**Background**

Workshops that make and repair small transformers, relays and chokes wind short runs of many different coils. Counting turns by hand is slow and costs them rejects. They need a benchtop electric coil winding machine with a preset turn counter. The operator guides and tensions the wire.

**Goals**

- Wind 1,000 turns in under 45 s with a wire pull of up to 15 N on a coil 50 mm across. For fine wire, reach 4,500 rpm. Changing between the two needs no tool.
- Leave both hands free for the wire when starting and stopping.
- Preset up to 50,000 turns for each of eight windings. Resolve a tenth of a turn, forwards and backwards, and stop within one turn of the preset.
- Stand still within 2 s of the stop command. The wire must not unwind the coil afterwards, even with the power off.
- Hold bobbins up to 50 mm long and 90 mm across. Bores of 17 to 22 mm must be centred; smaller ones, from 11 mm, need only be clamped.
- Let the wire's pull bend the bobbin no more than 0.2 mm off its axis, with 100 mm free below it for a hand.

**Constraints**

- Customers' own winding fixtures must fit: they slide on a 10 mm arbor and are tightened on an M10 x 1.5 thread.
- At most 400 mm wide, 300 mm deep and 230 mm high, without cables and anything on the floor. At most 12 kg, for one person to carry.
- 220 V, 50 Hz, earthed socket; earth path at most 0.1 ohm.
- Indoor bench, up to four hours' winding a day, among loose offcuts of fine wire.
- 2,000 machines a year, at a works cost of at most 180 euros.
- We build small workshop machines. We have welding, sheet-metal, machining, grinding, painting and electronics assembly, and regular suppliers of castings, forgings, mouldings, extrusions, stampings, gears, springs and rubber parts.

The designer's answer:

**What the wire asks of the machine**

1. **Torque and speed.** 15 N at a radius of 25 mm is 0.375 N m. If starting and stopping take 15 of the 45 s, the spindle must run at 2,000 rpm, which is 79 W. Fine wire needs little torque but 4,500 rpm.

2. **Side load.** With flat clamping faces, the far end of a 50 mm bobbin lies 121 mm outside the nearer bearing's middle. That is where 15 N bends the spindle most.

**Holding a bobbin from one side**

3. **Overhung spindle, no tailstock.** A tailstock would stiffen the arbor, but it must be moved for every bobbin and costs a slide and a second bearing head. Without it:
   - the 14 mm shaft between bearings 145 mm apart gives 15 × 121² × 145 / (3 × 206,000 × 1,886) = 0.027 mm;
   - the 10 mm arbor gives 15 × 73.5³ / (3 × 206,000 × 491) = 0.020 mm.

   About 0.05 mm in all is well inside 0.2, so the tailstock goes.

4. **Two reversible cones and a finger nut.** The cones taper from 25 to 15 mm at 45°. Tips inward, they centre a bore; flat faces inward, they clamp a small bobbin. A slim taper, 19 mm long, would enter a 22 mm bore 13 mm deep and centre both ends only from 27 mm of bobbin length. At 45° each tip enters (22 − 15) / 2 = 3.5 mm, which centres both ends from 7 mm. The cones are still 23.5 mm long, so that the nut finds thread behind a short bobbin. At 1 N m the nut gives about 1 / (0.2 × 0.010) = 500 N. Friction at the spindle's shoulder and at the nut then carries about 0.9 N m, taking a coefficient of 0.15. The two tips hold more than that even in a 17 mm bore: 2 × 500 × 0.15 × 0.0085 / sin 45° = 1.8 N m. The top of the bobbin turns away from the operator, so the wire's drag tightens the right-hand nut. Braking acts the other way, against friction alone, and is to be tested.

5. **Axis 162.5 mm above the bench.** A 90 mm bobbin leaves 117 mm below it. The bobbin also hangs outside the base, so nothing else is in the hand's way.

**One cheap motor for two kinds of wire**

6. **Brushed universal motor, 120 W, 0.29 N m at 4,000 rpm, controlled by a triac.** A brushless servo would hold its speed better, but costs more with its drive. The price is brush wear. Wire drawn into the air slots could touch the live brushes, so the motor is ordered with fine steel gauze behind them, in contact with its earthed case.

7. **Belt drive with two steps.** Direct drive fails at both ends: 0.29 N m is less than 0.375, and 4,000 rpm is less than 4,500. In line, the motor and brake would also make the machine about 490 mm wide.
   - The vee belt reduces by 1.51, for about 2,600 rpm and 0.29 × 1.51 × 0.95 = 0.42 N m.
   - The round belt runs on diameters of 41 and 33 mm at its centre, for about 5,000 rpm.

   Both belts are elastic and share centres of 130.3 mm. The round one, 360 mm long, stretches 4.7% on its 377 mm path. A belt is rolled on or off by hand while the motor stays bolted.

8. **Spring-applied brake on the motor shaft, 0.5 N m.** Electrical braking can't hold a dead machine. On the spindle the brake would have to hold 0.375 N m; behind the vee belt it holds 0.25. With the round belt it still holds 0.5 / 1.24 = 0.40 N m at the spindle.

**Counting where the turns are made**

9. **Perforated wheel on the spindle.** A sensor on the motor would count belt slip as turns. Ten holes and two light barriers 45° apart give 40 edges a turn and the direction. A Hall sensor on the motor serves its speed control.

10. **Foot switch, six digits, twelve keys.** The foot switch leaves both hands on the wire, and its lead carries only 5 V. Five digits show the count and one the winding.

**Two bearings in line in a thin box**

11. **Welded steel housing with machined bosses.** A cast housing would need a large mould with cores or slides. Instead, 2 mm DC01 is laser cut, bent and welded to a 6 mm sole. Welding pulls sheet out of true, so a turned S235 boss is welded into each side, then faced, bored and tapped in line.

12. **6902 and 6001 bearings.** Both are 28 mm outside, so one design of turned flange serves both sides. A wave washer takes out the play. Six faces held to ±0.05 mm vary its 1.5 mm room by at most 0.3 mm. Bearings up to 0.12 mm narrow each and a circlip 0.06 mm thin can add another 0.3. It is 2.3 mm high when free, so it still presses at 2.1.

13. **C45 spindle, ground on its seats.** Its diameters fall from the 20 mm nose towards the pulley, so bearings, circlip and wheel all go on from that end.

**Standing still on the bench**

14. **Ribbed grey iron base, 180 x 270 x 25 mm.** A solid iron slab of that size weighs 8.7 kg and would take the machine past 12 kg; the ribbed casting weighs about 3.2. Grey iron puts the weight low at little cost. A 15 N pull at the cones turns the machine with 15 × 0.17 = 2.6 N m. Friction resists with about 88 × 0.2 × 0.14 = 2.5 N m. It therefore stands free for fine wire and has four bench holes for heavy wire.

15. **Motor behind and below the spindle.** The lower rear wall is set in by 18 mm, which leaves room for the cable glands between it and the motor. The whole fits on a base 270 mm deep.

**Offcuts and mains in one housing**

16. **No vents.** The panel's rim laps over a frame of rails, with foam strips between. The rear cover is a plain plate. Mains wiring keeps to the left of the transformer and behind it, 5 V to its right and above it.

17. **Die-cast A380 front panel.** A bent panel would need welded studs and separate key guides. One casting gives the key guides, eight bosses and the display's rebate, and its tool is spread over several years' machines.

**Making**

- Base: sand cast, pads milled, drilled and tapped, painted.
- Housing: laser, press brake, welding; bosses machined; powder coated.
- Spindle, flanges, wheel, cones, nut and pulleys: turned from bar.
- Motor bracket, sensor bracket and rear cover: laser cut, the brackets bent.
- Panel die cast; keys moulded in ABS; overlay die cut; display filter laser cut; circuit boards assembled in-house.
- Bought: motor, brake, belts, bearings, foot switch, transformer, electronic parts, glands and fasteners.

**Assembly**

1. Screw the finished housing to the base; fit the earth stud, glands and power board.
2. Build the left flange, 6902, spindle, circlip, counting wheel and 6001 as a unit. Pass it in from the left and screw it on.
3. Add the wave washer and right flange, then the sensor and spindle pulley.
4. Fit the brake, bracket and pulley to the motor. Bolt it down, fit the belts and set the tension once in the slots.
5. Connect the mains lead and earth, then the transformer and the 5 V wiring.
6. Build the panel, connect it lying face down in front of the housing, and close front and rear.
7. Add the cones, nut and foot switch. Take off the belt that isn't wanted, then test earth, insulation, count and brake.

**Check against the brief**

- 1,000 turns in 45 s: 23 s at full speed, about 36 s estimated with starting and stopping; to be tested. Torque met by ratio, 0.42 N m against 0.375, provided the vee belt grips, which is to be tested.
- 4,500 rpm: met by ratio, about 5,000.
- Change without tools: met as drawn, with elastic belts rolled over the motor pulley's rims; the hand force is to be tested.
- Hands free: met by the foot switch.
- 50,000 turns, eight windings: the digits allow it; the program is to be tested.
- A tenth of a turn, both ways: met, 1/40.
- Stop within one turn: to be tested. A very free-running bobbin may overrun on its first coil. The program therefore takes that coil's last ten turns at 200 rpm, which adds 3 s and brings 1,000 turns to about 39 s. Stopping from 5,000 rpm in 1.6 s takes off 52 turns a second in each second, so from 200 rpm, or 3.33 turns a second, the brake needs 3.33² / (2 × 52) = 0.11 turn. Allowing 0.1 s for it to set adds 0.33. Even with four times the inertia that makes 4 × 0.11 + 0.33, or about 0.8 turn. Whether the motor runs evenly at so low a speed is to be tested.
- Standstill in 2 s: estimated at up to 1.6 s from 5,000 rpm; to be tested.
- No unwinding: met by brake torque with the vee belt, 0.5 × 1.51 = 0.75 N m against 0.375. Met with the round one too at the brake's rated 0.5 N m, but 0.40 leaves only 7%: the brake's maker must warrant at least 0.375 × 1.24 = 0.47 N m, or a stronger brake is needed. Belt grip to be tested with both.
- Bobbins: length and diameter met; 58 mm fits between flat faces. Centring is met from 7 mm of length, but missed for shorter bobbins with wide bores: a 22 mm bore takes each tip 3.5 mm deep, so below 7 mm one cone must be reversed and centres one end only, and below 3.5 mm neither centres. The buyer must say whether such short ones occur.
- 0.2 mm: met in bending, about 0.05 by calculation; the cones' play on the arbor, 0.05 to a side, comes on top as run-out.
- Hand room: met, 117 mm.
- Customers' fixtures: met in nominal size, with a 10 mm arbor 117 mm long and M10 x 1.5 on its outer 72 mm. The arbor's tolerance is still to be set, for which the buyer must give the fixtures' bores and lengths.
- Size: about 344 x 270 x 204 mm without cover and shield, which is within the limits; to be checked with them. A 90 mm bobbin reaches 162.5 + 45 = 207.5 mm, which leaves the shield 22 mm of height.
- Mass: met by estimate, about 9 kg against 12, without cover and shield; to be added up again with them.
- Supply: met by a 220 V motor, brake and transformer and an earthed plug, whose flat pins the buyer must confirm. Earth path: to be tested.
- Offcuts: housing closed, and earthed gauze behind the motor's air slots; to be tested with fine wire. The gauze hinders the cooling air, so the motor's heat is to be tested with it.
- Duty: to be tested; brushes are the wearing part.
- Cost and volume: not costed, so 180 euros isn't shown; prices, with cover and shield, and shop hours for 2,000 a year must be worked out before release. The universal motor, belts, sheet housing and shared flange serve it.

Weak spots: guarding is missed, as the belts and arbor run open. The belts need a hinged cover that opens without a tool, and the arbor a swing-away shield, clear of the wire and of the hand's room below, that stays locked until the arbor stands still; opening either must cut the motor and set the brake. The cover's hinge and latch, the shield's pivot and lock, and the switches on both with their wiring are still to be worked out. The model that follows has neither cover nor shield, and can't be released without them. The brake acts through the belt, so a broken belt leaves the spindle to coast. That stays open: the shield's lock must read the counting wheel, not the motor, and whether the spindle needs its own brake is to be worked out. With both belts on, their ratios fight and the drive stalls; the control must then cut the motor, which isn't shown yet. Small bobbins on flat faces are clamped but not centred.

design.py (build123d, millimetres) builds the pieces and their assembly, and ends with product, the parts list, where each made piece names the folder of its shop programs. Its other words: bodies: what moves as one, the first standing still; joins: how the copies of a body hold; joints: a tree, each at 0 in the pose drawn; after: joints that move first; stops: copies that meet at the end of a range; couples: gears, screws, belts and cables; followers: pushed along until they touch; springs: their two ends; order: each copy with the way it comes from, and how far; show: about six seconds of the product at work; comes_out: pulls right out; yearly: how many are made in a year; spec: the ratings, loads, sizes and flows of such a product; drives: what moves each axis; tools: tool points with their payload; harnesses: wires and cables with their ends, holds and runs, cut to length; tolerances: datums, sizes and fits that matter, by piece. Part 1 of 4:

FILE: design.py
"""Benchtop programmable coil winder: a belt-driven, overhung spindle with a preset turn counter and a pedal."""
from collections import namedtuple
from math import cos, radians, sin, tan

from build123d import *


# Base. x runs along the spindle, y rearward from the base's front edge, z up from the bench.
BASE_W, BASE_D, BASE_H, BASE_R, BASE_EDGE, BASE_PAD = 180, 270, 25, 3, 1.5, 1
DECK_Z = BASE_H - BASE_PAD
PARTING_Z = DECK_Z - BASE_EDGE
BASE_WALL, BASE_RIB, BASE_BOSS, SOLE_PAD, CRADLE_PAD, PAD_DRAFT = 6, 5, 16, (136, 20), (21, 96), 45
FRONT_FOOT, FRONT_RELIEF, SIDE_FOOT, SIDE_RELIEF, FOOT_RAMP = 31, 7, 35, 3, 4
BENCH_HOLE, BENCH_INSET = 5.5, 10  # it stands free for fine wire, and is screwed to the bench for pulls over 5 N
CLEAR = {3: 3.4, 4: 4.5, 5: 5.5, 6: 6.6}

# Housing. Its pieces have their origin where the panel's face meets the base.
HOUSING_Y, HOUSING_W, HOUSING_H, LEAN = 19, 140, 178, 8
LOWER_DEPTH, UPPER_DEPTH, TOE_DEPTH = 102, 120, 117
STEP_Z = 103  # the rear wall steps out at 45 degrees
SEAM_Z, BOSS_HOLE = 169, 48.2
SHEET, SHEET_R, THIN = 2, 1, 1.5  # the top edges take the radius of the fold
SOLE_T, SOLE_FRONT = 6, 24
WALL_X = HOUSING_W / 2
INNER_X = WALL_X - SHEET
SOLE_SCREWS = [(-48, 36), (48, 36), (-35, 109.5), (35, 109.5)]
HATCH_W, HATCH_H, HATCH_Z = 104, 38, 149
COVER_W, COVER_H, COVER_SCREWS = 130, 50, (118, 34)
PORT_X, PORT_HOLE, MAINS_Z, LEAD_Z, FUSE_Z = -54, 12.2, 22, 48, 76
BRAKE_PORT_AT, TACHO_PORT_AT = (-18, 18), (48, MAINS_Z)  # the motor's sensor lead enters on the low-voltage side
EARTH_AT = (28, 19)  # a nut driver reaches the stud past the transformer
CLINCH_HOLE = 4.2  # for self-clinching nuts and standoffs M3
PANEL_GAP = 0.3  # the panel seats on the rails alone, its rim clear of the walls

# Spindle and its bearings, as distances from the housing's middle. Both inner rings are tight and both outer rings slide.
# The wave washer behind the right outer ring sets the pair against the left flange's lip.
AXIS_Y, AXIS_Z = 93, 162.5
ARBOR_D, ARBOR_PITCH, ARBOR_TIP, ARBOR_THREAD = 10, 1.5, -238, 72  # M10 x 1.5, ISO 261
NOSE_D, NOSE_END, NOSE_ROOT = 20, -121, -80
SHAFT_D, SPINDLE_END, FLAT, FLAT_L = 12, 101, 0.5, 10
BODY_D, SHOULDER_D, HUB_D = 14, 17.5, 16
TIGHT_FIT, SLIDING_FIT = 0.005, -0.02  # on a diameter: k5 under the inner rings, and what goes together by hand
Bearing = namedtuple("Bearing", "bore width inner outer")  # inner, outer: where the two rings' faces end
NOSE_BEARING, BELT_BEARING = Bearing(15, 7, 19.2, 24.5), Bearing(SHAFT_D, 8, 17.1, 23)  # 6902 and 6001, ISO 15
BEARING_D, BEARING_FACE, RACE_R, RACE_DEPTH = 28, 77, 1.7, 0.6
WAVE_BORE, WAVE_D, WAVE_T, WAVE_FREE, WAVE_H, WAVES = 22, 27.5, 0.4, 2.3, 1.5, 3
FACE_TOLERANCE = 0.05  # on each face of spindle, flanges and bosses that sets the wave washer's room
CLIP_D, CLIP_T, CLIP_GROOVE, CLIP_LAND = 14.3, 1, 1.1, 2  # circlip groove, DIN 471
NOSE_BEARING_X, HUB_X = NOSE_BEARING.width - BEARING_FACE, BEARING_FACE - WAVE_H
BELT_BEARING_X, CLIP_X = HUB_X - BELT_BEARING.width, NOSE_BEARING_X + CLIP_T
FLANGE_D, FLANGE_T, FLANGE_BOSS, FLANGE_H, FLANGE_LIP, FLANGE_PCD = 50, 4, 31, 8.5, 24, 40
FLANGE_SEAT, SPIGOT_L = 28.01, 4  # housing seat for bearings 6001 and 6902, H7
SUNK_HEAD, SUNK_HEAD_H, SINK_D, SINK_LAND = 7.5, 2.2, 8, 0.2  # screw DIN 965 M4, flush in its countersink
# A boss is welded into each side wall, and then faced, bored and tapped for its flange
BOSS_FACE, BOSS_BORE, BOSS_PILOT, BOSS_COLLAR, BOSS_COLLAR_T = 70.5, 32, 48, 52, 4.5
BOSS_SHOULDER = INNER_X - BOSS_FACE
BOSS_BACK = BOSS_SHOULDER - BOSS_COLLAR_T
CONE_D, CONE_TIP, CONE_L, CONE_LAND, CONE_BORE = 25, 15, 23.5, 18.5, 10.1  # a 45 degree taper, to centre short bobbins at both ends
NUT_D, NUT_FACE, NUT_L, NUT_X = 25, 18, 11.5, -211.5
NUT_RUN = NOSE_END - 2 * CONE_L - NUT_X

# Turn counter
WHEEL_X, WHEEL_D, WHEEL_T, WHEEL_HOLES, WHEEL_HOLE, WHEEL_PCD = -42, 31, 1.5, 10, 4, 25
WHEEL_NECK, WHEEL_HUB, WHEEL_HUB_FROM, WHEEL_L = 16.5, 23, 8, 18
WHEEL_SCREW = (WHEEL_HUB_FROM + WHEEL_L) / 2
BARRIER_PITCH, SENSOR_DROP = 9.6, 19.5  # the beams lie 1.25 holes apart, for quadrature
SENSOR_W, SENSOR_FROM, SENSOR_TO, SENSOR_SCREWS, SENSOR_STANDOFF = 36, -24, 15, 26, 10
BRACKET_W, BRACKET_ARM, BRACKET_FOOT, BRACKET_SCREWS, BRACKET_SCREW_DROP = 30, 46, 16, 18, 11
BOARD_T = 1.6
BRACKET_Z = AXIS_Z - SENSOR_DROP - BOARD_T - SENSOR_STANDOFF + THIN

# Belt drive: a vee belt on the slow steps, a round belt on the fast ones. Both are elastic and have their tension at the same centres,
# the round one with 4.7 % of stretch, so a belt is rolled on or off and the motor stays bolted.
MOTOR_Y, MOTOR_Z = 197, 84
VEE_X, VEE_W, VEE_H, VEE_DEPTH, VEE_ANGLE = 95, 5.5, 3.5, 4.8, 40
SLOW_SPINDLE_D, SLOW_MOTOR_D = 46, 31
ROUND_X, ROUND_D, ROUND_GROOVE = 86.5, 4, 5
FAST_SPINDLE_D, FAST_SPINDLE_ROOT, FAST_MOTOR_D, FAST_MOTOR_ROOT = 38, 29, 44, 37
PULLEY_FROM, PULLEY_STEP, MOTOR_END = 82.5, 90.5, 100
SCREW_MOUTH, MOUTH_DEPTH = 4.2, 1  # the set screws' holes are counterdrilled, so that no thread reaches the round belt
HANDWHEEL_D, HANDWHEEL_BACK, HANDWHEEL_FACE, HANDWHEEL_RECESS = 66, 98, 104, 47
DIMPLE_D, DIMPLE_DEPTH, DIMPLE_R, DIMPLE_ANGLE = 2.5, 4, 13.5, 208
MOTOR_D, MOTOR_BAND, MOTOR_SHAFT = 92, 96, 10
MOTOR_FRAME, MOTOR_BELL, MOTOR_BOSS = (-36, 58), 16, 6
LUG_PCD, LUG_D, LUG_OUT, LUG_L, LUG_STUD = 103, 10, 4, 15, 5.5
PAD_X, PAD_DROP, PAD_SCREWS = 5, 49, (22, 30)
CRADLE_TOP, CRADLE_W, CRADLE_FROM, CRADLE_TO, CRADLE_BOLTS = 42, 98, -45, 43, (79, 66)
TAKE_UP, LET_OFF = 4, 2  # the motor's travel rearward and forward, to set the centres once at assembly
TACHO_POD, TACHO_X = (8, 14, 20), 30  # the motor's Hall latch reads a two-pole magnet ring on its fan
# Spring-applied brake on the motor's brush end
BRAKE_D, BRAKE_L, BRAKE_PCD, BRAKE_SEAT_T, BRAKE_SHAFT = 56, 30, 48, 6, 8
BRAKE_PLATE, BRAKE_DISC_D, BRAKE_DISC_T, BRAKE_HUB_D, BRAKE_HUB_L = 3, 40, 4, 16, 12
BRAKE_X = MOTOR_FRAME[0] - MOTOR_BELL - MOTOR_BOSS - BRAKE_SEAT_T
BRAKE_BUSH_Z, BRAKE_BUSH_ANGLE, LEAD_BUSH_ANGLE, BUSH_R, BUSH_H = 23, 250, 330, 37, 3
CRADLE_H = MOTOR_Z - PAD_DROP - BASE_H
MOTOR_NM, MOTOR_RPM, BELT_RATIO, BELT_YIELD = 0.29, 4000, 1.51, 0.95
SPINDLE_RPM = int(round(MOTOR_RPM / BELT_RATIO, -2))
FAST_RPM = int(round(MOTOR_RPM * (FAST_MOTOR_ROOT + ROUND_D) / (FAST_SPINDLE_ROOT + ROUND_D), -2))

# Front panel, on its own face: x across, y up the slope, z outward.
PANEL_FOOT, PANEL_TOP, PANEL_LIP, PANEL_R, PANEL_EDGE = 1.5, 181, 9, 2, 0.6
PANEL_MID, PANEL_L = (PANEL_FOOT + PANEL_TOP) / 2, PANEL_TOP - PANEL_FOOT
PANEL_SCREWS, PANEL_SINK, PANEL_SINK_DEPTH = (123, 162), 7.4, 2.8
PANEL_WALL, PANEL_RIM, PANEL_FIELD, PANEL_SEAT, PANEL_CORNER = 2, 1.5, 3.3, 5.5, 15
DRAFT_OUTSIDE, DRAFT_INSIDE, CAST_R = 1.5, 3, 0.8
OVERLAY_W, OVERLAY_L, OVERLAY_MID, OVERLAY_T, OVERLAY_PLAY = 108, 102, 112.5, 0.5, 0.3
DISPLAY_Y, WINDOW_H, DIGIT_PITCH, DIGIT = 132, 19.5, 13.5, (12.6, 19, 8)
GROUP_X, GROUP_W, COUNT_X, COUNT_W = -36.5, 12, 8.5, 68
FILTER_W, FILTER_H, FILTER_LEDGE, FILTER_PLAY = 92, 26, 2, 0.2
KEY_MID, KEY_PITCH, KEY_GRID, KEY_HOLE = 85.5, (14.5, 15.5), (6, 2), (11.5, 9.7)
KEY_PROUD, KEY_PLAY, KEY_TRAVEL = 1.5, 0.2, 0.25
BUTTON_X, BUTTON_Y, BUTTON_PITCH, BUTTON_HOLE, BUTTON_PROUD = 17.5, 48, 24, 9, 2.5
SWITCH_AT, SWITCH_HOLE, SWITCH_TRAVEL = (-38.5, 45), 16.2, 2  # 16 mm device, IEC 60947-5-1
SWITCH_BEZEL, SWITCH_BEZEL_H, SWITCH_CAP = 18, 4, 15
SWITCH_DEPTH, SWITCH_TABS = 22, (-4, 4)
TACT_W, TACT_H, STEM_D, STEM_TOP = 6, 3.5, 3.5, 8  # 6 x 6 x 8 tactile switch
STEM_FOOT, STEM_FOOT_T, STEM_FOOT_TOP = 4.2, 1.2, 3
CAP_FLOAT = 0.5  # room in front of a key's lip, so that no key rests pressed
CAP_BACK, CAP_LIP, CAP_WALL, CAP_RIB, CAP_DRAFT = PANEL_FIELD + CAP_FLOAT, 1, 1.6, 1.1, 2
LOGIC_W, LOGIC_FROM, LOGIC_TO, LOGIC_NOTCH = 94, 40, 160, (-24, 59)
LOGIC_SCREWS = [(x, y) for y in (66, 108, 154) for x in (-24, 24)]
LOGIC_BOSS, LOGIC_DEPTH = 6, 10
PANEL_EARTH, PANEL_CLIP, WIRING_BOSS, WIRING_DEPTH = (-25, 25), (25, 25), 8, 12  # bosses for the earth lead and the loom's clip
BLIND_HOLE = {3: 7, 4: 9}  # depth of the tapped holes in the bosses
# Four rails frame the housing's front. The panel's rim laps over them, and foam strips on their faces keep wire offcuts out
RAIL_FACE, RAIL_LEG, FRAME_FOOT = 13, 16, 3.5
FRAME_TOP = (HOUSING_H - SHEET + PANEL_SEAT * sin(radians(LEAN))) / cos(radians(LEAN))
SILL_LEG = (SOLE_FRONT - (FRAME_FOOT + SHEET) * sin(radians(LEAN))) / cos(radians(LEAN)) - PANEL_SEAT
SEAL_W, SEAL_T = 6, 5  # drawn free; the panel squeezes them by 30 %

# Power side, in the housing's coordinates
POWER_BOARD, POWER_AT, POWER_SCREWS, POWER_STANDOFF = (88, 66), (10, 65), (79, 57), 8
COOLER, COOLER_AT, COOLER_WEB, COOLER_CHANNEL, COOLER_PINS, COOLER_HOLE = (35, 12.7, 25.4), (-15, 25.5), 1.6, 17, 25.4, 2.5  # heat sink SK 104
TRIAC, TRIAC_LEGS, TRIAC_ROW, TRIAC_TAB, TRIAC_HOLE_Z = (10, 4.4, 9), 5.5, 3.15, (1.3, 15.6), 18.3  # TO-220, JEDEC
TRANSFORMER_Y, TRANSFORMER_SCREWS = 45, 53
TRANSFORMER_CORE, TRANSFORMER_COIL, TRANSFORMER_FOOT = (43, 22, 35), (27, 36, 21), 1
TRANSFORMER_LEADS, TRANSFORMER_LEAD_PITCH = 14.5, 4  # the primary leaves the coil behind the core, and the secondary in front of it
FUSE_DEPTH, FUSE_TABS = 24, (-1, 4)  # the end contact and the ring under the cap
TAB = (0.5, 2.8, 7)  # flat tab 2.8 x 0.5, DIN 46244
M4_NUT_H, M4_WASHER_T = 3.2, 0.8
Washer = namedtuple("Washer", "bore outside t")
TOOTHED = {4: Washer(4.3, 8, 0.5), 6: Washer(6.4, 11, 0.7)}  # DIN 6797 A: they bite through the paint
CONICAL = {5: Washer(5.3, 11, 1.2), 6: Washer(6.4, 14, 1.5)}  # DIN 6796, pressed flat: they keep the motor's screws tight
GLAND_IN, GLAND_OUT, TERMINAL_L, TERMINAL_T, TERMINAL_BARREL = 8, 22, 13, 0.8, 3
MAINS_PLUG_H, MAINS_PLUG_AT = 24, (-90, 381)
COIL_AT, COIL_R, COIL_PITCH, COIL_TURNS = (-162, 320), 38, 6.5, 4.5  # the mains cord, 1.8 m long, lies coiled behind the base

# Headers on the boards: series (JST VH, XH and PH, Phoenix GMSTB), poles, the middle of the pins, and the turn
POWER_PLUGS = {"mains": ("VH", 3, (-24, -26), 0), "primary": ("VH", 3, (-6, -26), 180), "motor": ("GMSTB", 2, (-37, 8), 90),
               "brake": ("GMSTB", 2, (-37, -11), 90), "secondary": ("PH", 2, (24, -27), 0), "logic": ("XH", 6, (38, 10), 90)}
LOGIC_PLUGS = {"power": ("XH", 6, (39, 108), 270), "sensor": ("XH", 4, (-39, 108), 270), "pedal": ("XH", 2, (39, 64), 90),
               "tacho": ("XH", 3, (36, KEY_MID), 0)}
SENSOR_PLUGS = {"barriers": ("PH", 4, (-9.5, -19.5), 0)}
BOARD_HOLE = 3.2

# Cables, bundles and what holds them. Mains keeps to the left of the transformer, and 5 V to its right
CORD_D, BRAKE_LEAD_D, TACHO_LEAD_D, LOOM_D, SENSOR_LEAD_D, TACHO_TAIL_D = 6.3, 5, 3.5, 6, 3.4, 2.4
GLAND_SEAL, JACKET_END = GLAND_OUT - 4, GLAND_IN + 6  # from the rear wall's outer face: outward to the grip, inward to the jacket's end
INLINE_AT = (62, 100, 78)  # the motor sensor's plug pair hangs below its tie
P_CLIP_W, P_CLIP_T, P_CLIP_REACH, LARGE_CLIP, SMALL_CLIP = 10, 1.2, 10, 6, 3.2
P_CLIP_SCREWS, P_CLIP_Y, CORD_CLIP_AT, PANEL_CLIP_TURN = 92, 53, (-64, 246), 45
MOUNT_W, MOUNT_PAD, MOUNT_H, MOUNT_BRIDGE, TIE_SLOT = 19, 1.5, 4.5, 7, (4, 2)
LOOM_MOUNT_AT, TACHO_MOUNT_AT = (65, 95), (100, 104)  # on the right wall, where no screw head may show
TIE_EAR = (12, 10)  # on the sensor bracket's front edge

# Pedal connector
SOCKET_Y, SOCKET_Z, SOCKET_SCREWS, SOCKET_HOLE, SOCKET_T, SOCKET_L = 82, 68.5, 33, 15, 3, 16.5
SOCKET_BORE, SOCKET_DEPTH, SOCKET_BACK, SOCKET_CUPS, SOCKET_CUP_L = 13, 10, 7, (-3, 3), 5
PLUG_D, PLUG_L, SLEEVE_D, SLEEVE_FROM, SLEEVE_L, CABLE_D = 21, 7, 8, 2, 12, 5.3
HANK_AT, HANK_TURN = (175, 86, 0), 32  # the spare cable lies in a tied hank
HANK_LEAD = [(-35.5, 24.5, 63), (-6, 23, 45), (22, 19.5, 25)]
HANK_QUARTERS = [(34.5, 19.5), (37, 17.5), (38.5, 20), (43.5, 14.5), (36.5, 13.5), (43.5, 14), (36.5, 12.5), (37, 11), (32, 10), (36.5, 11.5),
                 (36, 6), (32, 3.5), (34.5, 5), (31.5, 3.5)]  # radius and height at each quarter turn
HANK_ARCH = [(-29, -30, 6.5), (-42, -14.5, 22.5), (-28, 2.5, 44.5), (-4, 10, 47.5), (29, 16, 35.5), (43, 0, 17.5), (36, -22.5, 9.5), (9.5, -35.5, 3)]
TWIST_TIE_D = 1.4
TIE_PATH = [(46, -1.5, 4), (38, 0, 1), (30, 0, 3), (28.5, 0, 11), (31, 0, 21), (41, 0, 24), (47, 0, 17), (47.5, 0.5, 5), (51, 1.5, 12), (51.5, 1.5, 24)]

# Pedal, a bought foot switch of the TFS-201 pattern. Its origin is under the sole, at the middle of the heel edge.
PEDAL_AT, PEDAL_TURN = (155.5, -48.5), -6
PEDAL_W, PEDAL_L, PEDAL_R, PEDAL_FLOOR = 77, 84, 9, 3
TREAD_W, TREAD_FROM, TREAD_TO, TREAD_R, TREAD_EDGE = 75, 0.5, 80, 7.5, 3.5
TREAD_WALL, RIM_WALL, TOE_WALL = 2.5, 2, 2.8
KNEE_Y, KNEE_Z, HEEL_SLOPE, TOE_SLOPE = 45, 32.5, 18, 4.5
RIBS, RIB_PITCH, RIB_W, RIB_H, RIB_GAP, HEEL_RIB, TOE_RIB = 12, 5.4, 3.6, 0.6, 4, 37, 25
PIVOT_Y, PIVOT_Z, PIN_D, PIN_HOLE, PEDAL_SWING = 13.5, 10, 4, 4.2, 4.5
PIN_HEAD_D, PIN_HEAD_H = 7, 1.5
PIN_END, PIN_GROOVE_D, PIN_GROOVE_W = 2, 3.2, 0.7  # groove for an E-clip, DIN 6799 size 3.2
HEEL_TABS, HEEL_TAB_W, HEEL_GAP = 51, 6, 0.8
RIM_W, RIM_FROM, RIM_TO, RIM_H, RIM_R = 68.8, 6, 76, 15.5, 4.5
LIP_W, LIP_Z, LIP_TO = 12, 12.5, 79.3  # the lip that stops the tread at the top
SPRING_Y, SPRING_D, SPRING_WIRE, SPRING_L = 63, 10, 1, 20
CUP_D, FLOOR_RIB, ROOF_RIB, PEG_H, FINGER_W = 15, 1.8, 1.2, 2.5, 4.5
MICRO, MICRO_X, MICRO_Y, MICRO_TABS, MICRO_TAB_L = (10.3, 27.8, 15.9), -15.5, 39.5, (4, 10), 6.5
MICRO_HOLE, MICRO_HOLES = 3.1, (22.2, 10.3)  # miniature basic switch, DIN 41635 form A
PLUNGER_OFFSET, PLUNGER_H, PLUNGER_TRIP, PLUNGER_TRAVEL = -9, 2.6, 1.2, 2.4
FINGER_GAP = 0.3  # the tread lands with the plunger midway between tripping and bottoming
GRIP_X, GRIP_Y, GRIP_Z, GRIP_W, GRIP_JACKET = 18.5, 58, 7.5, 10, 21  # the cord grip
FOOT_D, FOOT_H, FOOT_SINK, FOOT_PITCH, ROOT_R = 10, 1.5, 1, (60, 70), 0.5  # the feet reach past the tread's toe
MICRO_TOP = PEDAL_FLOOR + MICRO[2]

UP = (Align.CENTER, Align.CENTER, Align.MIN)
DOWN = (Align.CENTER, Align.CENTER, Align.MAX)


def grid(pitch, count=(2, 2), centre=(0, 0)):
    """Points in rows about a centre, from the lower left."""
    return [(centre[0] + (i - (count[0] - 1) / 2) * pitch[0], centre[1] + (j - (count[1] - 1) / 2) * pitch[1])
            for j in range(count[1]) for i in range(count[0])]


def polar(radius, angle):
    return radius * cos(radians(angle)), radius * sin(radians(angle))


def mirrored(half):
    """A run of points, then its mirror image back."""
    return half + [(-x, *rest) for x, *rest in half[::-1]]


KEYS = grid(KEY_PITCH, KEY_GRID, (0, KEY_MID))
CONFIRM_KEY, SET_KEY = KEYS[5], KEYS[11]
NUMBER_KEYS = KEYS[6:11] + KEYS[:5]
BUTTONS = grid((BUTTON_PITCH, 0), (3, 1), (BUTTON_X, BUTTON_Y))
TACTS = [*NUMBER_KEYS, SET_KEY, CONFIRM_KEY, *BUTTONS]
DIGITS = [(GROUP_X, DISPLAY_Y), *grid((DIGIT_PITCH, 0), (5, 1), (COUNT_X, DISPLAY_Y))]
PANEL_HOLES = grid(PANEL_SCREWS, centre=(0, PANEL_MID))
SILL_HOLES, TOP_HOLES = [(x, y - FRAME_FOOT) for x, y in PANEL_HOLES[:2]], [(x, y - FRAME_TOP) for x, y in PANEL_HOLES[2:]]
PANEL_BOSSES = [*[(at, LOGIC_BOSS, LOGIC_DEPTH, 3) for at in LOGIC_SCREWS],
                *[(at, WIRING_BOSS, WIRING_DEPTH, 4) for at in (PANEL_EARTH, PANEL_CLIP)]]  # with their threads
COVER_HOLES = grid(COVER_SCREWS, centre=(0, HATCH_Z))
PORTS = [(PORT_X, MAINS_Z), (PORT_X, LEAD_Z), (PORT_X, FUSE_Z), TACHO_PORT_AT, BRAKE_PORT_AT]
POWER_HOLES = grid(POWER_SCREWS, centre=POWER_AT)
TRANSFORMER_HOLES = grid((TRANSFORMER_SCREWS, 0), (2, 1), (0, TRANSFORMER_Y))
P_CLIP_HOLES = grid((P_CLIP_SCREWS, 0), (2, 1), (0, P_CLIP_Y))
MOTOR_BOLTS = grid(CRADLE_BOLTS, centre=(PAD_X, MOTOR_Y))
BASE_TAPS = [(x, HOUSING_Y + y) for x, y in SOLE_SCREWS] + MOTOR_BOLTS
BASE_PADS = [((0, y), SOLE_PAD) for x, y in BASE_TAPS[:4:2]] + [((x, MOTOR_Y), CRADLE_PAD) for x, y in MOTOR_BOLTS[:2]]
BENCH_HOLES = grid((BASE_W - 2 * BENCH_INSET, BASE_D - 2 * BENCH_INSET), centre=(0, BASE_D / 2))
FLANGE_ANGLES = (90, 210, 330)
FLANGE_HOLES = [polar(FLANGE_PCD / 2, angle) for angle in FLANGE_ANGLES]
SPINDLE_FLATS = ((BODY_D, WHEEL_X + WHEEL_SCREW), (SHAFT_D, ROUND_X))
LUG_ANGLES = (30, 150, 270)
BRAKE_HOLES = [polar(BRAKE_PCD / 2, angle) for angle in LUG_ANGLES]
LEAD_BUSH = (*polar(BUSH_R, LEAD_BUSH_ANGLE), MOTOR_FRAME[0] - MOTOR_BELL - BUSH_H)
TACHO_BUSH = (-(MOTOR_D + TACHO_POD[0]) / 2, 0, TACHO_X - TACHO_POD[2] / 2)
SOCKET_HOLES = grid((0, SOCKET_SCREWS), (1, 2))
SENSOR_HOLES = grid((SENSOR_SCREWS, 0), (2, 1))
BRACKET_HOLES = grid((BRACKET_SCREWS, 0), (2, 1), (AXIS_Y, BRACKET_Z - BRACKET_SCREW_DROP))
TIE_BAR = (BRACKET_ARM - TIE_EAR[0] / 2, TIE_SLOT[1] - BRACKET_W / 2 - TIE_EAR[1])  # between the ear's slot and its end
PEDAL_FEET = grid(FOOT_PITCH, centre=(0, PEDAL_L / 2))

# Sections of the folded pieces, along one face of the sheet
SHELL_FOLD = [(WALL_X, 0), (WALL_X, HOUSING_H), (-WALL_X, HOUSING_H), (-WALL_X, SEAM_Z)]
WALL_FOLD = [(LOWER_DEPTH, SOLE_T), (LOWER_DEPTH, STEP_Z), (UPPER_DEPTH, STEP_Z + UPPER_DEPTH - LOWER_DEPTH), (UPPER_DEPTH, HOUSING_H - SHEET)]
RAIL_FOLD = [(0, -RAIL_LEG), (0, 0), (-RAIL_FACE, 0)]
TOP_FOLD = [polar(RAIL_LEG, LEAN - 90), (0, 0), (-RAIL_FACE, 0)]
SILL_FOLD = [(RAIL_FACE, 0), (0, 0), (0, -SILL_LEG)]
BRACKET_FOLD = [(BRACKET_ARM, 0), (0, 0), (0, -BRACKET_FOOT)]
CRADLE_FOLD = mirrored([(CRADLE_W / 2, SHEET), (CRADLE_TOP / 2 + CRADLE_H - SHEET, SHEET), (CRADLE_TOP / 2, CRADLE_H)])


# ---------------------------------------------------------------- Sections

def folded(path, thickness, radius, plane):
    """Section of a bent strip. The path is one of its faces; the metal lies to the left of it."""
    near = [Vector(point) for point in path]
    ways = [(b - a).normalized() for a, b in zip(near, near[1:])]
    sides = [Vector(-way.Y, way.X) for way in ways]
    far = [point + (a + b) * (thickness / (1 + a.dot(b))) for point, a, b in zip(near, sides[:1] + sides, sides + sides[-1:])]
    with BuildSketch(plane) as section:
        Polygon(*near, *far[::-1], align=None)
        for k in range(1, len(near) - 1):
            inside, outside = (far[k], near[k]) if ways[k - 1].cross(ways[k]).Z > 0 else (near[k], far[k])
            fillet(section.vertices().sort_by_distance(inside)[0], radius)
            fillet(section.vertices().sort_by_distance(outside)[0], radius + thickness)
    return section.sketch


def outline(points, plane=Plane.XZ):
    """A polygon; a third number rounds that corner. On the XZ plane it is the half section (radius, z) of a turned piece."""
    clockwise = sum((b[0] - a[0]) * (b[1] + a[1]) for a, b in zip(points, points[1:] + points[:1])) > 0
    with BuildSketch(plane) as section:
        Polygon(*[point[:2] for point in (points[::-1] if clockwise else points)], align=None)
        for point in points:
            if len(point) == 3:
                fillet(section.vertices().sort_by_distance((*point[:2], 0))[0], point[2])
    return section.sketch


def roots(part, z):
    """The sharp edges round what stands free on the level faces at that height."""
    floors = part.faces().filter_by(Plane.XY).filter_by_position(Axis.Z, z - 0.01, z + 0.01)
    walls = [edge for face in part.faces() if abs(face.normal_at().Z) < 0.1 for edge in face.edges()]
    return [edge for floor in floors for wire in floor.inner_wires() for edge in wire.edges() if edge in walls]


def vee(diameter, depth):
    """Corners of the vee belt's section, or of its groove, on a rim of that diameter."""
    rim, root = diameter / 2, VEE_W / 2 - depth * tan(radians(VEE_ANGLE / 2))
    return [(rim, VEE_X - VEE_W / 2), (rim - depth, VEE_X - root), (rim - depth, VEE_X + root), (rim, VEE_X + VEE_W / 2)]


def round_groove(root):
    with BuildSketch(Plane.XZ) as section:
        with Locations((root / 2 + ROUND_GROOVE, ROUND_X)):
            SlotOverall(2 * ROUND_GROOVE, ROUND_GROOVE)
    return section.sketch


def belt_line(spindle_r, motor_r, z):
    """Closed path round both pulleys, about the spindle's axis."""
    spindle, motor = Vector(0, 0, z), Vector(MOTOR_Y - AXIS_Y, MOTOR_Z - AXIS_Z, z)
    along = (motor - spindle).normalized()
    lean = (spindle_r - motor_r) / (motor - spindle).length
    upper, lower = (along * lean + Vector(-along.Y, along.X) * side * (1 - lean ** 2) ** 0.5 for side in (1, -1))
    with BuildLine() as path:
        Line(spindle + lower * spindle_r, motor + lower * motor_r)
        ThreePointArc(motor + lower * motor_r, motor + along * motor_r, motor + upper * motor_r)
        Line(motor + upper * motor_r, spindle + upper * spindle_r)
        ThreePointArc(spindle + upper * spindle_r, spindle - along * spindle_r, spindle + lower * spindle_r)
    return path.wire()


# ---------------------------------------------------------------- Base and housing

def base_casting():
    arch, roof = BASE_W / 2 - FRONT_FOOT, DECK_Z - BASE_WALL
    with BuildPart() as base:
        with BuildSketch(Plane(origin=(0, BASE_D / 2, PARTING_Z))) as parting:
            RectangleRounded(BASE_W, BASE_D, BASE_R)
        extrude(amount=BASE_EDGE, both=True)
        fillet(base.edges().group_by(Axis.Z)[-1], BASE_EDGE)
        split(bisect_by=Plane.XY.offset(PARTING_Z))
        extrude(parting.sketch, amount=-PARTING_Z, taper=1)
        # Hollow underside, with a cross rib through each pair of screw bosses
        with BuildSketch() as pockets:
            with Locations((0, BASE_D / 2)):
                Rectangle(BASE_W - 2 * BASE_WALL, BASE_D - 2 * BASE_WALL)
            with Locations(*BENCH_HOLES):
                Rectangle(BASE_BOSS, BASE_BOSS, mode=Mode.SUBTRACT)
            with Locations(*[(0, y) for y in sorted({y for x, y in BASE_TAPS})]):
                Rectangle(BASE_W, BASE_RIB, mode=Mode.SUBTRACT)
            with Locations(*BASE_TAPS):
                Circle(BASE_BOSS / 2, mode=Mode.SUBTRACT)
            fillet(pockets.vertices(), 5)
        extrude(amount=roof, mode=Mode.SUBTRACT)
        draft(base.faces().filter_by_position(Axis.Z, roof / 2 - 0.1, roof / 2 + 0.1), Plane.XY, -2)
        fillet(base.edges().filter_by_position(Axis.Z, roof - 0.1, roof + 0.1), 3)
        # Reliefs between the corner feet
        extrude(outline([(-arch, 0), (arch, 0), (arch - FOOT_RAMP, FRONT_RELIEF, 3), (FOOT_RAMP - arch, FRONT_RELIEF, 3)]),
                amount=-BASE_D, mode=Mode.SUBTRACT)
        extrude(outline([(SIDE_FOOT, 0), (BASE_D - SIDE_FOOT, 0), (BASE_D - SIDE_FOOT - FOOT_RAMP, SIDE_RELIEF, 3),
                         (SIDE_FOOT + FOOT_RAMP, SIDE_RELIEF, 3)], Plane.YZ), amount=BASE_W, both=True, mode=Mode.SUBTRACT)
        with BuildSketch(Plane.XY.offset(DECK_Z)):  # milled pads under the housing's sole and the motor bracket's feet
            for centre, size in BASE_PADS:
                with Locations(centre):
                    RectangleRounded(*size, 5)
        extrude(amount=BASE_PAD, taper=PAD_DRAFT)
    return base.part


def make_base():
    with BuildPart() as base:
        add(base_casting())
        with Locations(*BENCH_HOLES):
            Hole(BENCH_HOLE / 2)
        with Locations(*BASE_TAPS):
            Hole(6 / 2)  # M6
        with Locations(CORD_CLIP_AT):
            Hole(4 / 2)  # M4
    return base.part


def make_sole():
    with BuildPart() as sole:
        extrude(outline(mirrored([(INNER_X, SOLE_FRONT), (INNER_X, TOE_DEPTH)]), Plane.XY), amount=SOLE_T)
        with Locations(*SOLE_SCREWS):
            Hole(CLEAR[6] / 2)
        with Locations(*TRANSFORMER_HOLES, *P_CLIP_HOLES):
            Hole(4 / 2)  # M4
    return sole.part


def housing_side():
    """Side view of the housing, with the hole for a bearing boss."""
    def front(z):
        return (PANEL_LIP + PANEL_GAP) / cos(radians(LEAN)) + z * tan(radians(LEAN))

    bend = HOUSING_H - SHEET - SHEET_R
    with BuildSketch(Plane.YZ) as side:
        add(outline([(front(0), 0), (TOE_DEPTH, 0), (TOE_DEPTH, SOLE_T), (*WALL_FOLD[0], SHEET_R),
                     (*WALL_FOLD[1], SHEET_R), (*WALL_FOLD[2], SHEET + SHEET_R), (UPPER_DEPTH, HOUSING_H),
                     (front(HOUSING_H), HOUSING_H), (front(HOUSING_H), bend), (front(bend - 3), bend - 3)], Plane.XY))
        with Locations((AXIS_Y - HOUSING_Y, AXIS_Z - BASE_H)):
            Circle(BOSS_HOLE / 2, mode=Mode.SUBTRACT)
    return side.sketch


def make_housing_shell():
    """Right side and top, with a short return to which the left wall is welded."""
    with BuildPart() as shell:
        extrude(folded(SHELL_FOLD, SHEET, SHEET_R, Plane.XZ), amount=-UPPER_DEPTH)
        extrude(housing_side(), amount=WALL_X, both=True, mode=Mode.INTERSECT)
        with BuildSketch(Plane.YZ):  # pedal socket and its two clinch nuts
            with Locations((SOCKET_Y - HOUSING_Y, SOCKET_Z - BASE_H)):
                Circle(SOCKET_HOLE / 2)
                with Locations(*SOCKET_HOLES):
                    Circle(CLINCH_HOLE / 2)
        extrude(amount=WALL_X, mode=Mode.SUBTRACT)
    return shell.part


def make_left_wall():
    with BuildPart() as wall:
        extrude(housing_side(), amount=SHEET)
        split(bisect_by=Plane.XY.offset(SEAM_Z), keep=Keep.BOTTOM)
        with BuildSketch(Plane.YZ):
            with Locations(*[(y - HOUSING_Y, z - BASE_H) for y, z in BRACKET_HOLES]):
                Circle(CLEAR[3] / 2)
        extrude(amount=SHEET, mode=Mode.SUBTRACT)
    return wall.part


def make_rear_wall():
    with BuildPart() as wall:
        extrude(folded(WALL_FOLD, SHEET, SHEET_R, Plane.YZ), amount=INNER_X, both=True)
        chamfer(wall.edges().filter_by(Axis.Y).group_by(Axis.Z)[-1], SHEET_R)
        with BuildSketch(Plane.XZ):
            with Locations((0, HATCH_Z)):
                RectangleRounded(HATCH_W, HATCH_H, 4)
            with Locations(*COVER_HOLES):
                Circle(CLEAR[4] / 2)
            with Locations(*PORTS):
                Circle(PORT_HOLE / 2)
            with Locations(*POWER_HOLES):
                Circle(CLINCH_HOLE / 2)
            with Locations(EARTH_AT):
                Circle(CLEAR[4] / 2)
        extrude(amount=-UPPER_DEPTH, mode=Mode.SUBTRACT)
    return wall.part


def make_panel_rail():
    """An upright of the frame. Its face fits between the cross rails, and its leg runs on behind them."""
    length = FRAME_TOP - FRAME_FOOT
    with BuildPart() as rail:
        extrude(folded(RAIL_FOLD, SHEET, SHEET_R, Plane.XZ), amount=length / 2 - SHEET, both=True)
        with GridLocations(0, length, 1, 2):
            Box(2 * RAIL_FACE, 2 * RAIL_FACE, 2 * (SHEET + SHEET_R), mode=Mode.SUBTRACT)
    return rail.part


def make_cross_rail(fold, reach, holes):
    """The top rail's leg lies under the roof; the bottom rail's is the floor in front of the sole."""
    with BuildPart() as rail:
        extrude(folded(fold, SHEET, SHEET_R, Plane.YZ), amount=reach, both=True)
        with Locations(*holes):
            Hole(CLEAR[4] / 2)
    return rail.part


def make_seal(length):
    with BuildPart() as seal:
        Box(length, SEAL_W, SEAL_T, align=UP)
    return seal.part


def make_rear_cover():
    """Closed, so that no clipped wire falls behind the power board. The housing's walls shed the heat."""
    with BuildPart() as cover:
        with BuildSketch():
            RectangleRounded(COVER_W, COVER_H, 3)
            with Locations(*grid(COVER_SCREWS)):
                Circle(CLEAR[4] / 2, mode=Mode.SUBTRACT)
        extrude(amount=THIN)
    return cover.part


def make_bearing_boss():
    """Its face lies at z = 0."""
    bore, pilot, collar = BOSS_BORE / 2, BOSS_PILOT / 2, BOSS_COLLAR / 2
    with BuildPart() as boss:
        revolve(outline([(bore, BOSS_BACK), (collar, BOSS_BACK), (collar, BOSS_SHOULDER), (pilot, BOSS_SHOULDER, 0.25), (pilot, 0),
                         (bore + 0.5, 0), (bore, -0.5)]), Axis.Z)
        with Locations(*FLANGE_HOLES):
            Hole(4 / 2)  # M4
    return boss.part


# ---------------------------------------------------------------- Spindle

def make_spindle():
    arbor, nose, groove = ARBOR_D / 2, NOSE_D / 2, CLIP_D / 2
    left_seat, right_seat = ((bearing.bore + TIGHT_FIT) / 2 for bearing in (NOSE_BEARING, BELT_BEARING))
    land, body, end = ((d + SLIDING_FIT) / 2 for d in (NOSE_BEARING.bore, BODY_D, SHAFT_D))
    with BuildPart() as spindle:
        revolve(outline([(0, ARBOR_TIP), (arbor - 1.2, ARBOR_TIP), (arbor, ARBOR_TIP + 1.2), (arbor, NOSE_END, 0.5),
                         (nose - 0.5, NOSE_END), (nose, NOSE_END + 0.5), (nose, NOSE_ROOT - 0.5), (nose - 0.5, NOSE_ROOT),
                         (SHOULDER_D / 2, NOSE_ROOT, 0.4), (SHOULDER_D / 2, -BEARING_FACE), (left_seat, -BEARING_FACE, 0.2),
                         (left_seat, CLIP_X - CLIP_GROOVE), (groove, CLIP_X - CLIP_GROOVE), (groove, CLIP_X), (land, CLIP_X),
                         (land, CLIP_X + CLIP_LAND), (body, CLIP_X + 2 * CLIP_LAND), (body, BELT_BEARING_X), (right_seat, BELT_BEARING_X, 0.2),
                         (right_seat, HUB_X), (end, HUB_X), (end, SPINDLE_END - 0.5), (end - 0.5, SPINDLE_END), (0, SPINDLE_END)]), Axis.Z)
        with Locations(*[(d / 2, 0, x) for d, x in SPINDLE_FLATS]):  # flats for the set screws
            Box(2 * FLAT, BODY_D, FLAT_L, mode=Mode.SUBTRACT)
    return spindle.part


def make_bearing_flange():
    seat, spigot, boss, rim, floor = FLANGE_SEAT / 2, (BOSS_BORE + SLIDING_FIT) / 2, FLANGE_BOSS / 2, FLANGE_D / 2, BEARING_FACE - BOSS_FACE
    with BuildPart() as flange:
        # The bearing's seat opens toward the housing
        revolve(outline([(seat + 0.3, -SPIGOT_L), (spigot - 0.3, -SPIGOT_L), (spigot, 0.3 - SPIGOT_L), (spigot, 0, 0.25), (rim - 0.3, 0), (rim, 0.3),
                         (rim, FLANGE_T, 1), (boss, FLANGE_T, 0.25), (boss, FLANGE_H, 1), (FLANGE_LIP / 2, FLANGE_H), (FLANGE_LIP / 2, floor),
                         (seat, floor, 0.25), (seat, 0.8 - SPIGOT_L)]), Axis.Z)
        with Locations(*[(x, y, FLANGE_T - SINK_LAND) for x, y in FLANGE_HOLES]):
            CounterSinkHole(CLEAR[4] / 2, SINK_D / 2, counter_sink_angle=90)
    return flange.part


def make_clamp_cone():
    bore = CONE_BORE / 2
    with BuildPart() as cone:
        revolve(outline([(bore, 0.5), (bore + 0.5, 0), (CONE_D / 2 - 0.3, 0), (CONE_D / 2, 0.3), (CONE_D / 2, CONE_LAND), (CONE_TIP / 2, CONE_L, 0.5),
                         (bore + 0.5, CONE_L), (bore, CONE_L - 0.5)]), Axis.Z)
    return cone.part


def make_clamp_nut():
    """Round nut, M10, with a fine knurl on its rim and a raised face that bears on the cone."""
    bore, rim = ARBOR_D / 2, NUT_D / 2
    with BuildPart() as nut:
        revolve(outline([(bore, 0.2), (bore + 0.2, 0), (NUT_FACE / 2, 0), (NUT_FACE / 2 + 0.5, 0.5), (rim - 0.5, 0.5), (rim, 1), (rim, NUT_L - 1),
                         (rim - 1, NUT_L), (bore + 0.2, NUT_L), (bore, NUT_L - 0.2)]), Axis.Z)
    return nut.part


def make_counting_wheel():
    bore, neck, hub, face = BODY_D / 2, WHEEL_NECK / 2, WHEEL_HUB / 2, WHEEL_T / 2
    with BuildPart() as wheel:
        revolve(outline([(bore, 0.3 - face), (bore + 0.3, -face), (WHEEL_D / 2, -face), (WHEEL_D / 2, face), (neck, face), (neck, WHEEL_HUB_FROM),
                         (hub, WHEEL_HUB_FROM), (hub, WHEEL_L - 0.5), (hub - 0.5, WHEEL_L), (bore + 0.3, WHEEL_L), (bore, WHEEL_L - 0.3)]), Axis.Z)
        with PolarLocations(WHEEL_PCD / 2, WHEEL_HOLES):
            Cylinder(WHEEL_HOLE / 2, WHEEL_T, mode=Mode.SUBTRACT)
        with Locations(Location((0, 0, WHEEL_SCREW), (0, 90, 0))):
            Cylinder(4 / 2, WHEEL_HUB, align=UP, mode=Mode.SUBTRACT)  # M4
    return wheel.part


def make_sensor_bracket():
    with BuildPart() as bracket:
        extrude(folded(BRACKET_FOLD, THIN, THIN, Plane.XZ), amount=BRACKET_W / 2, both=True)
        with BuildSketch() as ear:  # the sensor lead is tied under it
            with Locations((TIE_BAR[0], -BRACKET_W / 2)):
                Rectangle(*TIE_EAR, align=(Align.CENTER, Align.MAX))
            fillet(ear.vertices().group_by(Axis.Y)[0], 2)
            with Locations(Vector(TIE_BAR) + (0, 1.5 * TIE_SLOT[1])):
                SlotCenterToCenter(TIE_SLOT[0] - 1, TIE_SLOT[1], mode=Mode.SUBTRACT)
        extrude(amount=-THIN)
        with Locations(*[(INNER_X + WHEEL_X + x, y) for x, y in SENSOR_HOLES]):
            Hole(CLINCH_HOLE / 2)
        with BuildSketch(Plane.YZ):
            with Locations(*[(y - AXIS_Y, z - BRACKET_Z) for y, z in BRACKET_HOLES]):
                Circle(CLINCH_HOLE / 2)
        extrude(amount=THIN, mode=Mode.SUBTRACT)
    return bracket.part


# ---------------------------------------------------------------- Drive

def make_spindle_pulley():
    """Two belt steps and the handwheel in one."""
    bore, fast, slow, wheel, recess = SHAFT_D / 2, FAST_SPINDLE_D / 2, SLOW_SPINDLE_D / 2, HANDWHEEL_D / 2, HANDWHEEL_RECESS / 2
    with BuildPart() as pulley:
        # The hub stops on the bearing's inner ring
        revolve(outline([(bore, HUB_X + 0.5), (bore + 0.5, HUB_X), (HUB_D / 2, HUB_X), (HUB_D / 2, PULLEY_FROM, 1),
                         (fast, PULLEY_FROM, 0.5), (fast, ROUND_X + ROUND_GROOVE / 2),
                         (slow, PULLEY_STEP, 0.5), *vee(SLOW_SPINDLE_D, VEE_DEPTH), (wheel, HANDWHEEL_BACK, 2), (wheel, HANDWHEEL_FACE, 1.5),
                         (recess, HANDWHEEL_FACE), (recess - 3.5, SPINDLE_END, 3), (bore + 0.3, SPINDLE_END), (bore, SPINDLE_END - 0.3)]), Axis.Z)
        revolve(round_groove(FAST_SPINDLE_ROOT), Axis.Z, mode=Mode.SUBTRACT)
        with Locations((*polar(DIMPLE_R, DIMPLE_ANGLE), SPINDLE_END)):
            Hole(DIMPLE_D / 2, DIMPLE_DEPTH)  # blind hole in the recess
        with Locations(Location((FAST_SPINDLE_ROOT / 2 - MOUTH_DEPTH, 0, ROUND_X), (0, 90, 0))):
            CounterSinkHole(4 / 2, SCREW_MOUTH / 2, FAST_SPINDLE_ROOT / 2, counter_sink_angle=118)  # M4
    return pulley.part

def make_motor_pulley():
    bore, fast, slow = MOTOR_SHAFT / 2, FAST_MOTOR_D / 2, SLOW_MOTOR_D / 2
    with BuildPart() as pulley:
        revolve(outline([(bore, PULLEY_FROM + 0.5), (bore + 0.5, PULLEY_FROM), (fast, PULLEY_FROM, 0.5), (fast, PULLEY_STEP, 0.5),
                         *vee(SLOW_MOTOR_D, VEE_DEPTH), (slow, MOTOR_END, 1), (bore + 0.5, MOTOR_END), (bore, MOTOR_END - 0.5)]), Axis.Z)
        revolve(round_groove(FAST_MOTOR_ROOT), Axis.Z, mode=Mode.SUBTRACT)
        with Locations(Location((FAST_MOTOR_ROOT / 2 - MOUTH_DEPTH, 0, ROUND_X), (0, 90, 0))):
            CounterSinkHole(4 / 2, SCREW_MOUTH / 2, FAST_MOTOR_ROOT / 2, counter_sink_angle=118)  # M4
    return pulley.part


def make_motor_bracket():
    with BuildPart() as bracket:
        extrude(folded(CRADLE_FOLD, SHEET, SHEET, Plane.XZ.offset(-CRADLE_FROM)), amount=CRADLE_TO - CRADLE_FROM, dir=(0, 1, 0))
        fillet(bracket.edges().filter_by(Axis.Z), 3)
        with BuildSketch():
            with Locations(*grid(PAD_SCREWS)):
                Circle(CLEAR[5] / 2)
            with Locations(*grid(CRADLE_BOLTS, centre=(0, (LET_OFF - TAKE_UP) / 2))):  # slots for the belt's tension
                SlotCenterToCenter(TAKE_UP + LET_OFF, CLEAR[6], rotation=90)
        extrude(amount=CRADLE_H, mode=Mode.SUBTRACT)
    return bracket.part


# ---------------------------------------------------------------- Panel and boards

def panel_body():
    """The casting's outer form, with the screws' counterbores and the filter's rebate."""
    with BuildPart() as body:
        with BuildSketch(Plane(origin=(0, PANEL_MID, -PANEL_LIP))):
            RectangleRounded(HOUSING_W, PANEL_L, PANEL_R)
        extrude(amount=PANEL_LIP, taper=DRAFT_OUTSIDE)
        fillet(body.edges().group_by(Axis.Z)[-1], PANEL_EDGE)
        with BuildSketch(Plane.XY.offset(-PANEL_SINK_DEPTH)):
            with Locations(*PANEL_HOLES):
                Circle(PANEL_SINK / 2)
        extrude(amount=PANEL_SINK_DEPTH, taper=-DRAFT_INSIDE, mode=Mode.SUBTRACT)
        with BuildSketch(Plane(origin=(0, DISPLAY_Y, -THIN))):  # under the overlay
            RectangleRounded(FILTER_W + 2 * FILTER_PLAY, FILTER_H + 2 * FILTER_PLAY, 1)
        extrude(amount=THIN, taper=-2 * DRAFT_INSIDE, mode=Mode.SUBTRACT)
    return body.part


def panel_room():
    """The hollow back. It leaves a seat in each corner, the bosses, and thicker fields round the display and the keys."""
    width, length = HOUSING_W - 2 * PANEL_RIM, PANEL_L - 2 * PANEL_RIM
    with BuildPart() as mouth:
        with BuildSketch(Plane(origin=(0, PANEL_MID, -PANEL_LIP))):
            RectangleRounded(width, length, PANEL_R)
        extrude(amount=PANEL_LIP - PANEL_SEAT, taper=DRAFT_INSIDE)
        fillet(mouth.edges().group_by(Axis.Z)[-1], CAST_R)
    with BuildPart() as room:
        with BuildSketch(Plane(origin=(0, PANEL_MID, -PANEL_LIP))) as cross:
            Rectangle(width, PANEL_L - 2 * PANEL_CORNER)
            Rectangle(HOUSING_W - 2 * PANEL_CORNER, length)
            fillet(cross.vertices(), 4)
        extrude(amount=PANEL_LIP - PANEL_WALL, taper=DRAFT_INSIDE)
        with BuildSketch(Plane.XY.offset(-PANEL_FIELD)):
            with Locations((0, DISPLAY_Y)):
                RectangleRounded(FILTER_W + 2 * PANEL_WALL, FILTER_H + 2 * PANEL_WALL, 3)
            with Locations((0, KEY_MID)):
                RectangleRounded(*((count - 1) * pitch + hole + 2 * PANEL_RIM for count, pitch, hole in zip(KEY_GRID, KEY_PITCH, KEY_HOLE)), 2)
            with Locations(*BUTTONS):
                Circle(BUTTON_HOLE / 2 + PANEL_WALL)
        extrude(amount=PANEL_FIELD, taper=-2 * DRAFT_INSIDE, mode=Mode.SUBTRACT)
        add(panel_bosses(), mode=Mode.SUBTRACT)
        fillet(room.faces().sort_by(Axis.Z)[-1].edges(), CAST_R)
        add(mouth.part)
    return room.part


def panel_bosses():
    with BuildPart() as bosses:
        for at, d, depth, _ in PANEL_BOSSES:
            with Locations((*at, -depth)):
                Cone(d / 2, d / 2 + (depth - PANEL_RIM) * tan(radians(DRAFT_OUTSIDE)), depth - PANEL_RIM, align=UP)
    return bosses.part


def panel_casting():
    with BuildPart() as panel:
        add(panel_body())
        add(panel_room(), mode=Mode.SUBTRACT)
        add(panel_bosses())
        with BuildSketch():
            with Locations((0, DISPLAY_Y)):
                RectangleRounded(FILTER_W - 2 * FILTER_LEDGE, FILTER_H - 2 * FILTER_LEDGE, 1)
            with Locations(*KEYS):
                RectangleRounded(*KEY_HOLE, CAST_R)
            with Locations(*BUTTONS):
                Circle(BUTTON_HOLE / 2)
            with Locations(SWITCH_AT):
                Circle(SWITCH_HOLE / 2)
            with Locations(*PANEL_HOLES):
                Circle(CLEAR[4] / 2)
        extrude(amount=-PANEL_SEAT, taper=-CAP_DRAFT, mode=Mode.SUBTRACT)
        for at, _, depth, size in PANEL_BOSSES:  # cored leads for the tap drill
            with Locations((*at, -depth)):
                Cone(0.42 * size, 0.3 * size, BLIND_HOLE[size] - 1, align=UP, mode=Mode.SUBTRACT)
    return panel.part


def make_front_panel():
    with BuildPart() as panel:
        add(panel_casting())
        for at, _, depth, size in PANEL_BOSSES:  # M3 for the logic board, M4 for the earth lead and the loom's clip
            with Locations((*at, -depth)):
                Cylinder(size / 2, BLIND_HOLE[size], align=UP, mode=Mode.SUBTRACT)
    return panel.part


def make_overlay():
    with BuildPart() as overlay:
        with BuildSketch():
            with Locations((0, OVERLAY_MID)):
                RectangleRounded(OVERLAY_W, OVERLAY_L, 1)
            for x, width in ((GROUP_X, GROUP_W), (COUNT_X, COUNT_W)):
                with Locations((x, DISPLAY_Y)):
                    RectangleRounded(width, WINDOW_H, 0.5, mode=Mode.SUBTRACT)
            with Locations(*KEYS):
                RectangleRounded(*(size + 2 * OVERLAY_PLAY for size in KEY_HOLE), CAST_R, mode=Mode.SUBTRACT)
        extrude(amount=OVERLAY_T)
    return overlay.part


def make_display_filter():
    with BuildPart() as pane:
        with BuildSketch():
            RectangleRounded(FILTER_W, FILTER_H, 1)
        extrude(amount=THIN)
    return pane.part


def cap_room(face, proud):
    """The hollow in a key or button. It leaves a cross of ribs, which lies on the switch's stem."""
    with BuildPart() as room:
        with BuildSketch(Plane.XY.offset(proud - CAP_WALL)):
            add(face)
        extrude(amount=CAP_WALL - proud - CAP_BACK - CAP_LIP, taper=-CAP_DRAFT)
        for turn in (0, 90):
            with BuildSketch(Plane.XY.offset(STEM_TOP - LOGIC_DEPTH)):
                Rectangle(KEY_PITCH[0], CAP_RIB, rotation=turn)
            extrude(amount=LOGIC_DEPTH, taper=-0.6, mode=Mode.SUBTRACT)
        fillet(room.edges().filter_by_position(Axis.Z, STEM_TOP - LOGIC_DEPTH + 0.1, proud), 0.4)
    return room.part


def key_room():
    return cap_room(RectangleRounded(*(size - 2 * (KEY_PLAY + CAP_WALL) for size in KEY_HOLE), 0.6), KEY_PROUD)


def button_room():
    return cap_room(Circle(BUTTON_HOLE / 2 - KEY_PLAY - CAP_WALL), BUTTON_PROUD)


def make_key():
    """It slides in the panel's hole, caught between the switch's stem and its lip."""
    width, height = (size - 2 * KEY_PLAY for size in KEY_HOLE)
    room = key_room()
    with BuildPart() as key:
        with BuildSketch(Plane.XY.offset(KEY_PROUD)):
            RectangleRounded(width, height, CAST_R - KEY_PLAY)
        extrude(amount=-KEY_PROUD - CAP_BACK, taper=-CAP_DRAFT)
        fillet(key.edges().group_by(Axis.Z)[-1], 0.3)
        with BuildSketch(Plane.XY.offset(-CAP_BACK - CAP_LIP)):  # the lip
            RectangleRounded(*(size + 2 * CAP_LIP for size in KEY_HOLE), CAST_R + CAP_LIP)
        extrude(amount=CAP_LIP, taper=CAP_DRAFT)
        fillet(roots(key, -CAP_BACK), KEY_PLAY)
        add(room, mode=Mode.SUBTRACT)
    return key.part


def make_button_cap():
    room = button_room()
    with BuildPart() as cap:
        with BuildSketch(Plane.XY.offset(BUTTON_PROUD)):
            Circle(BUTTON_HOLE / 2 - KEY_PLAY)
        extrude(amount=-BUTTON_PROUD - CAP_BACK, taper=-CAP_DRAFT)
        fillet(cap.edges().group_by(Axis.Z)[-1], 1.5)
        with BuildSketch(Plane.XY.offset(-CAP_BACK - CAP_LIP)):  # the lip
            Circle(BUTTON_HOLE / 2 + CAP_LIP)
        extrude(amount=CAP_LIP, taper=CAP_DRAFT)
        fillet(roots(cap, -CAP_BACK), KEY_PLAY)
        add(room, mode=Mode.SUBTRACT)
    return cap.part
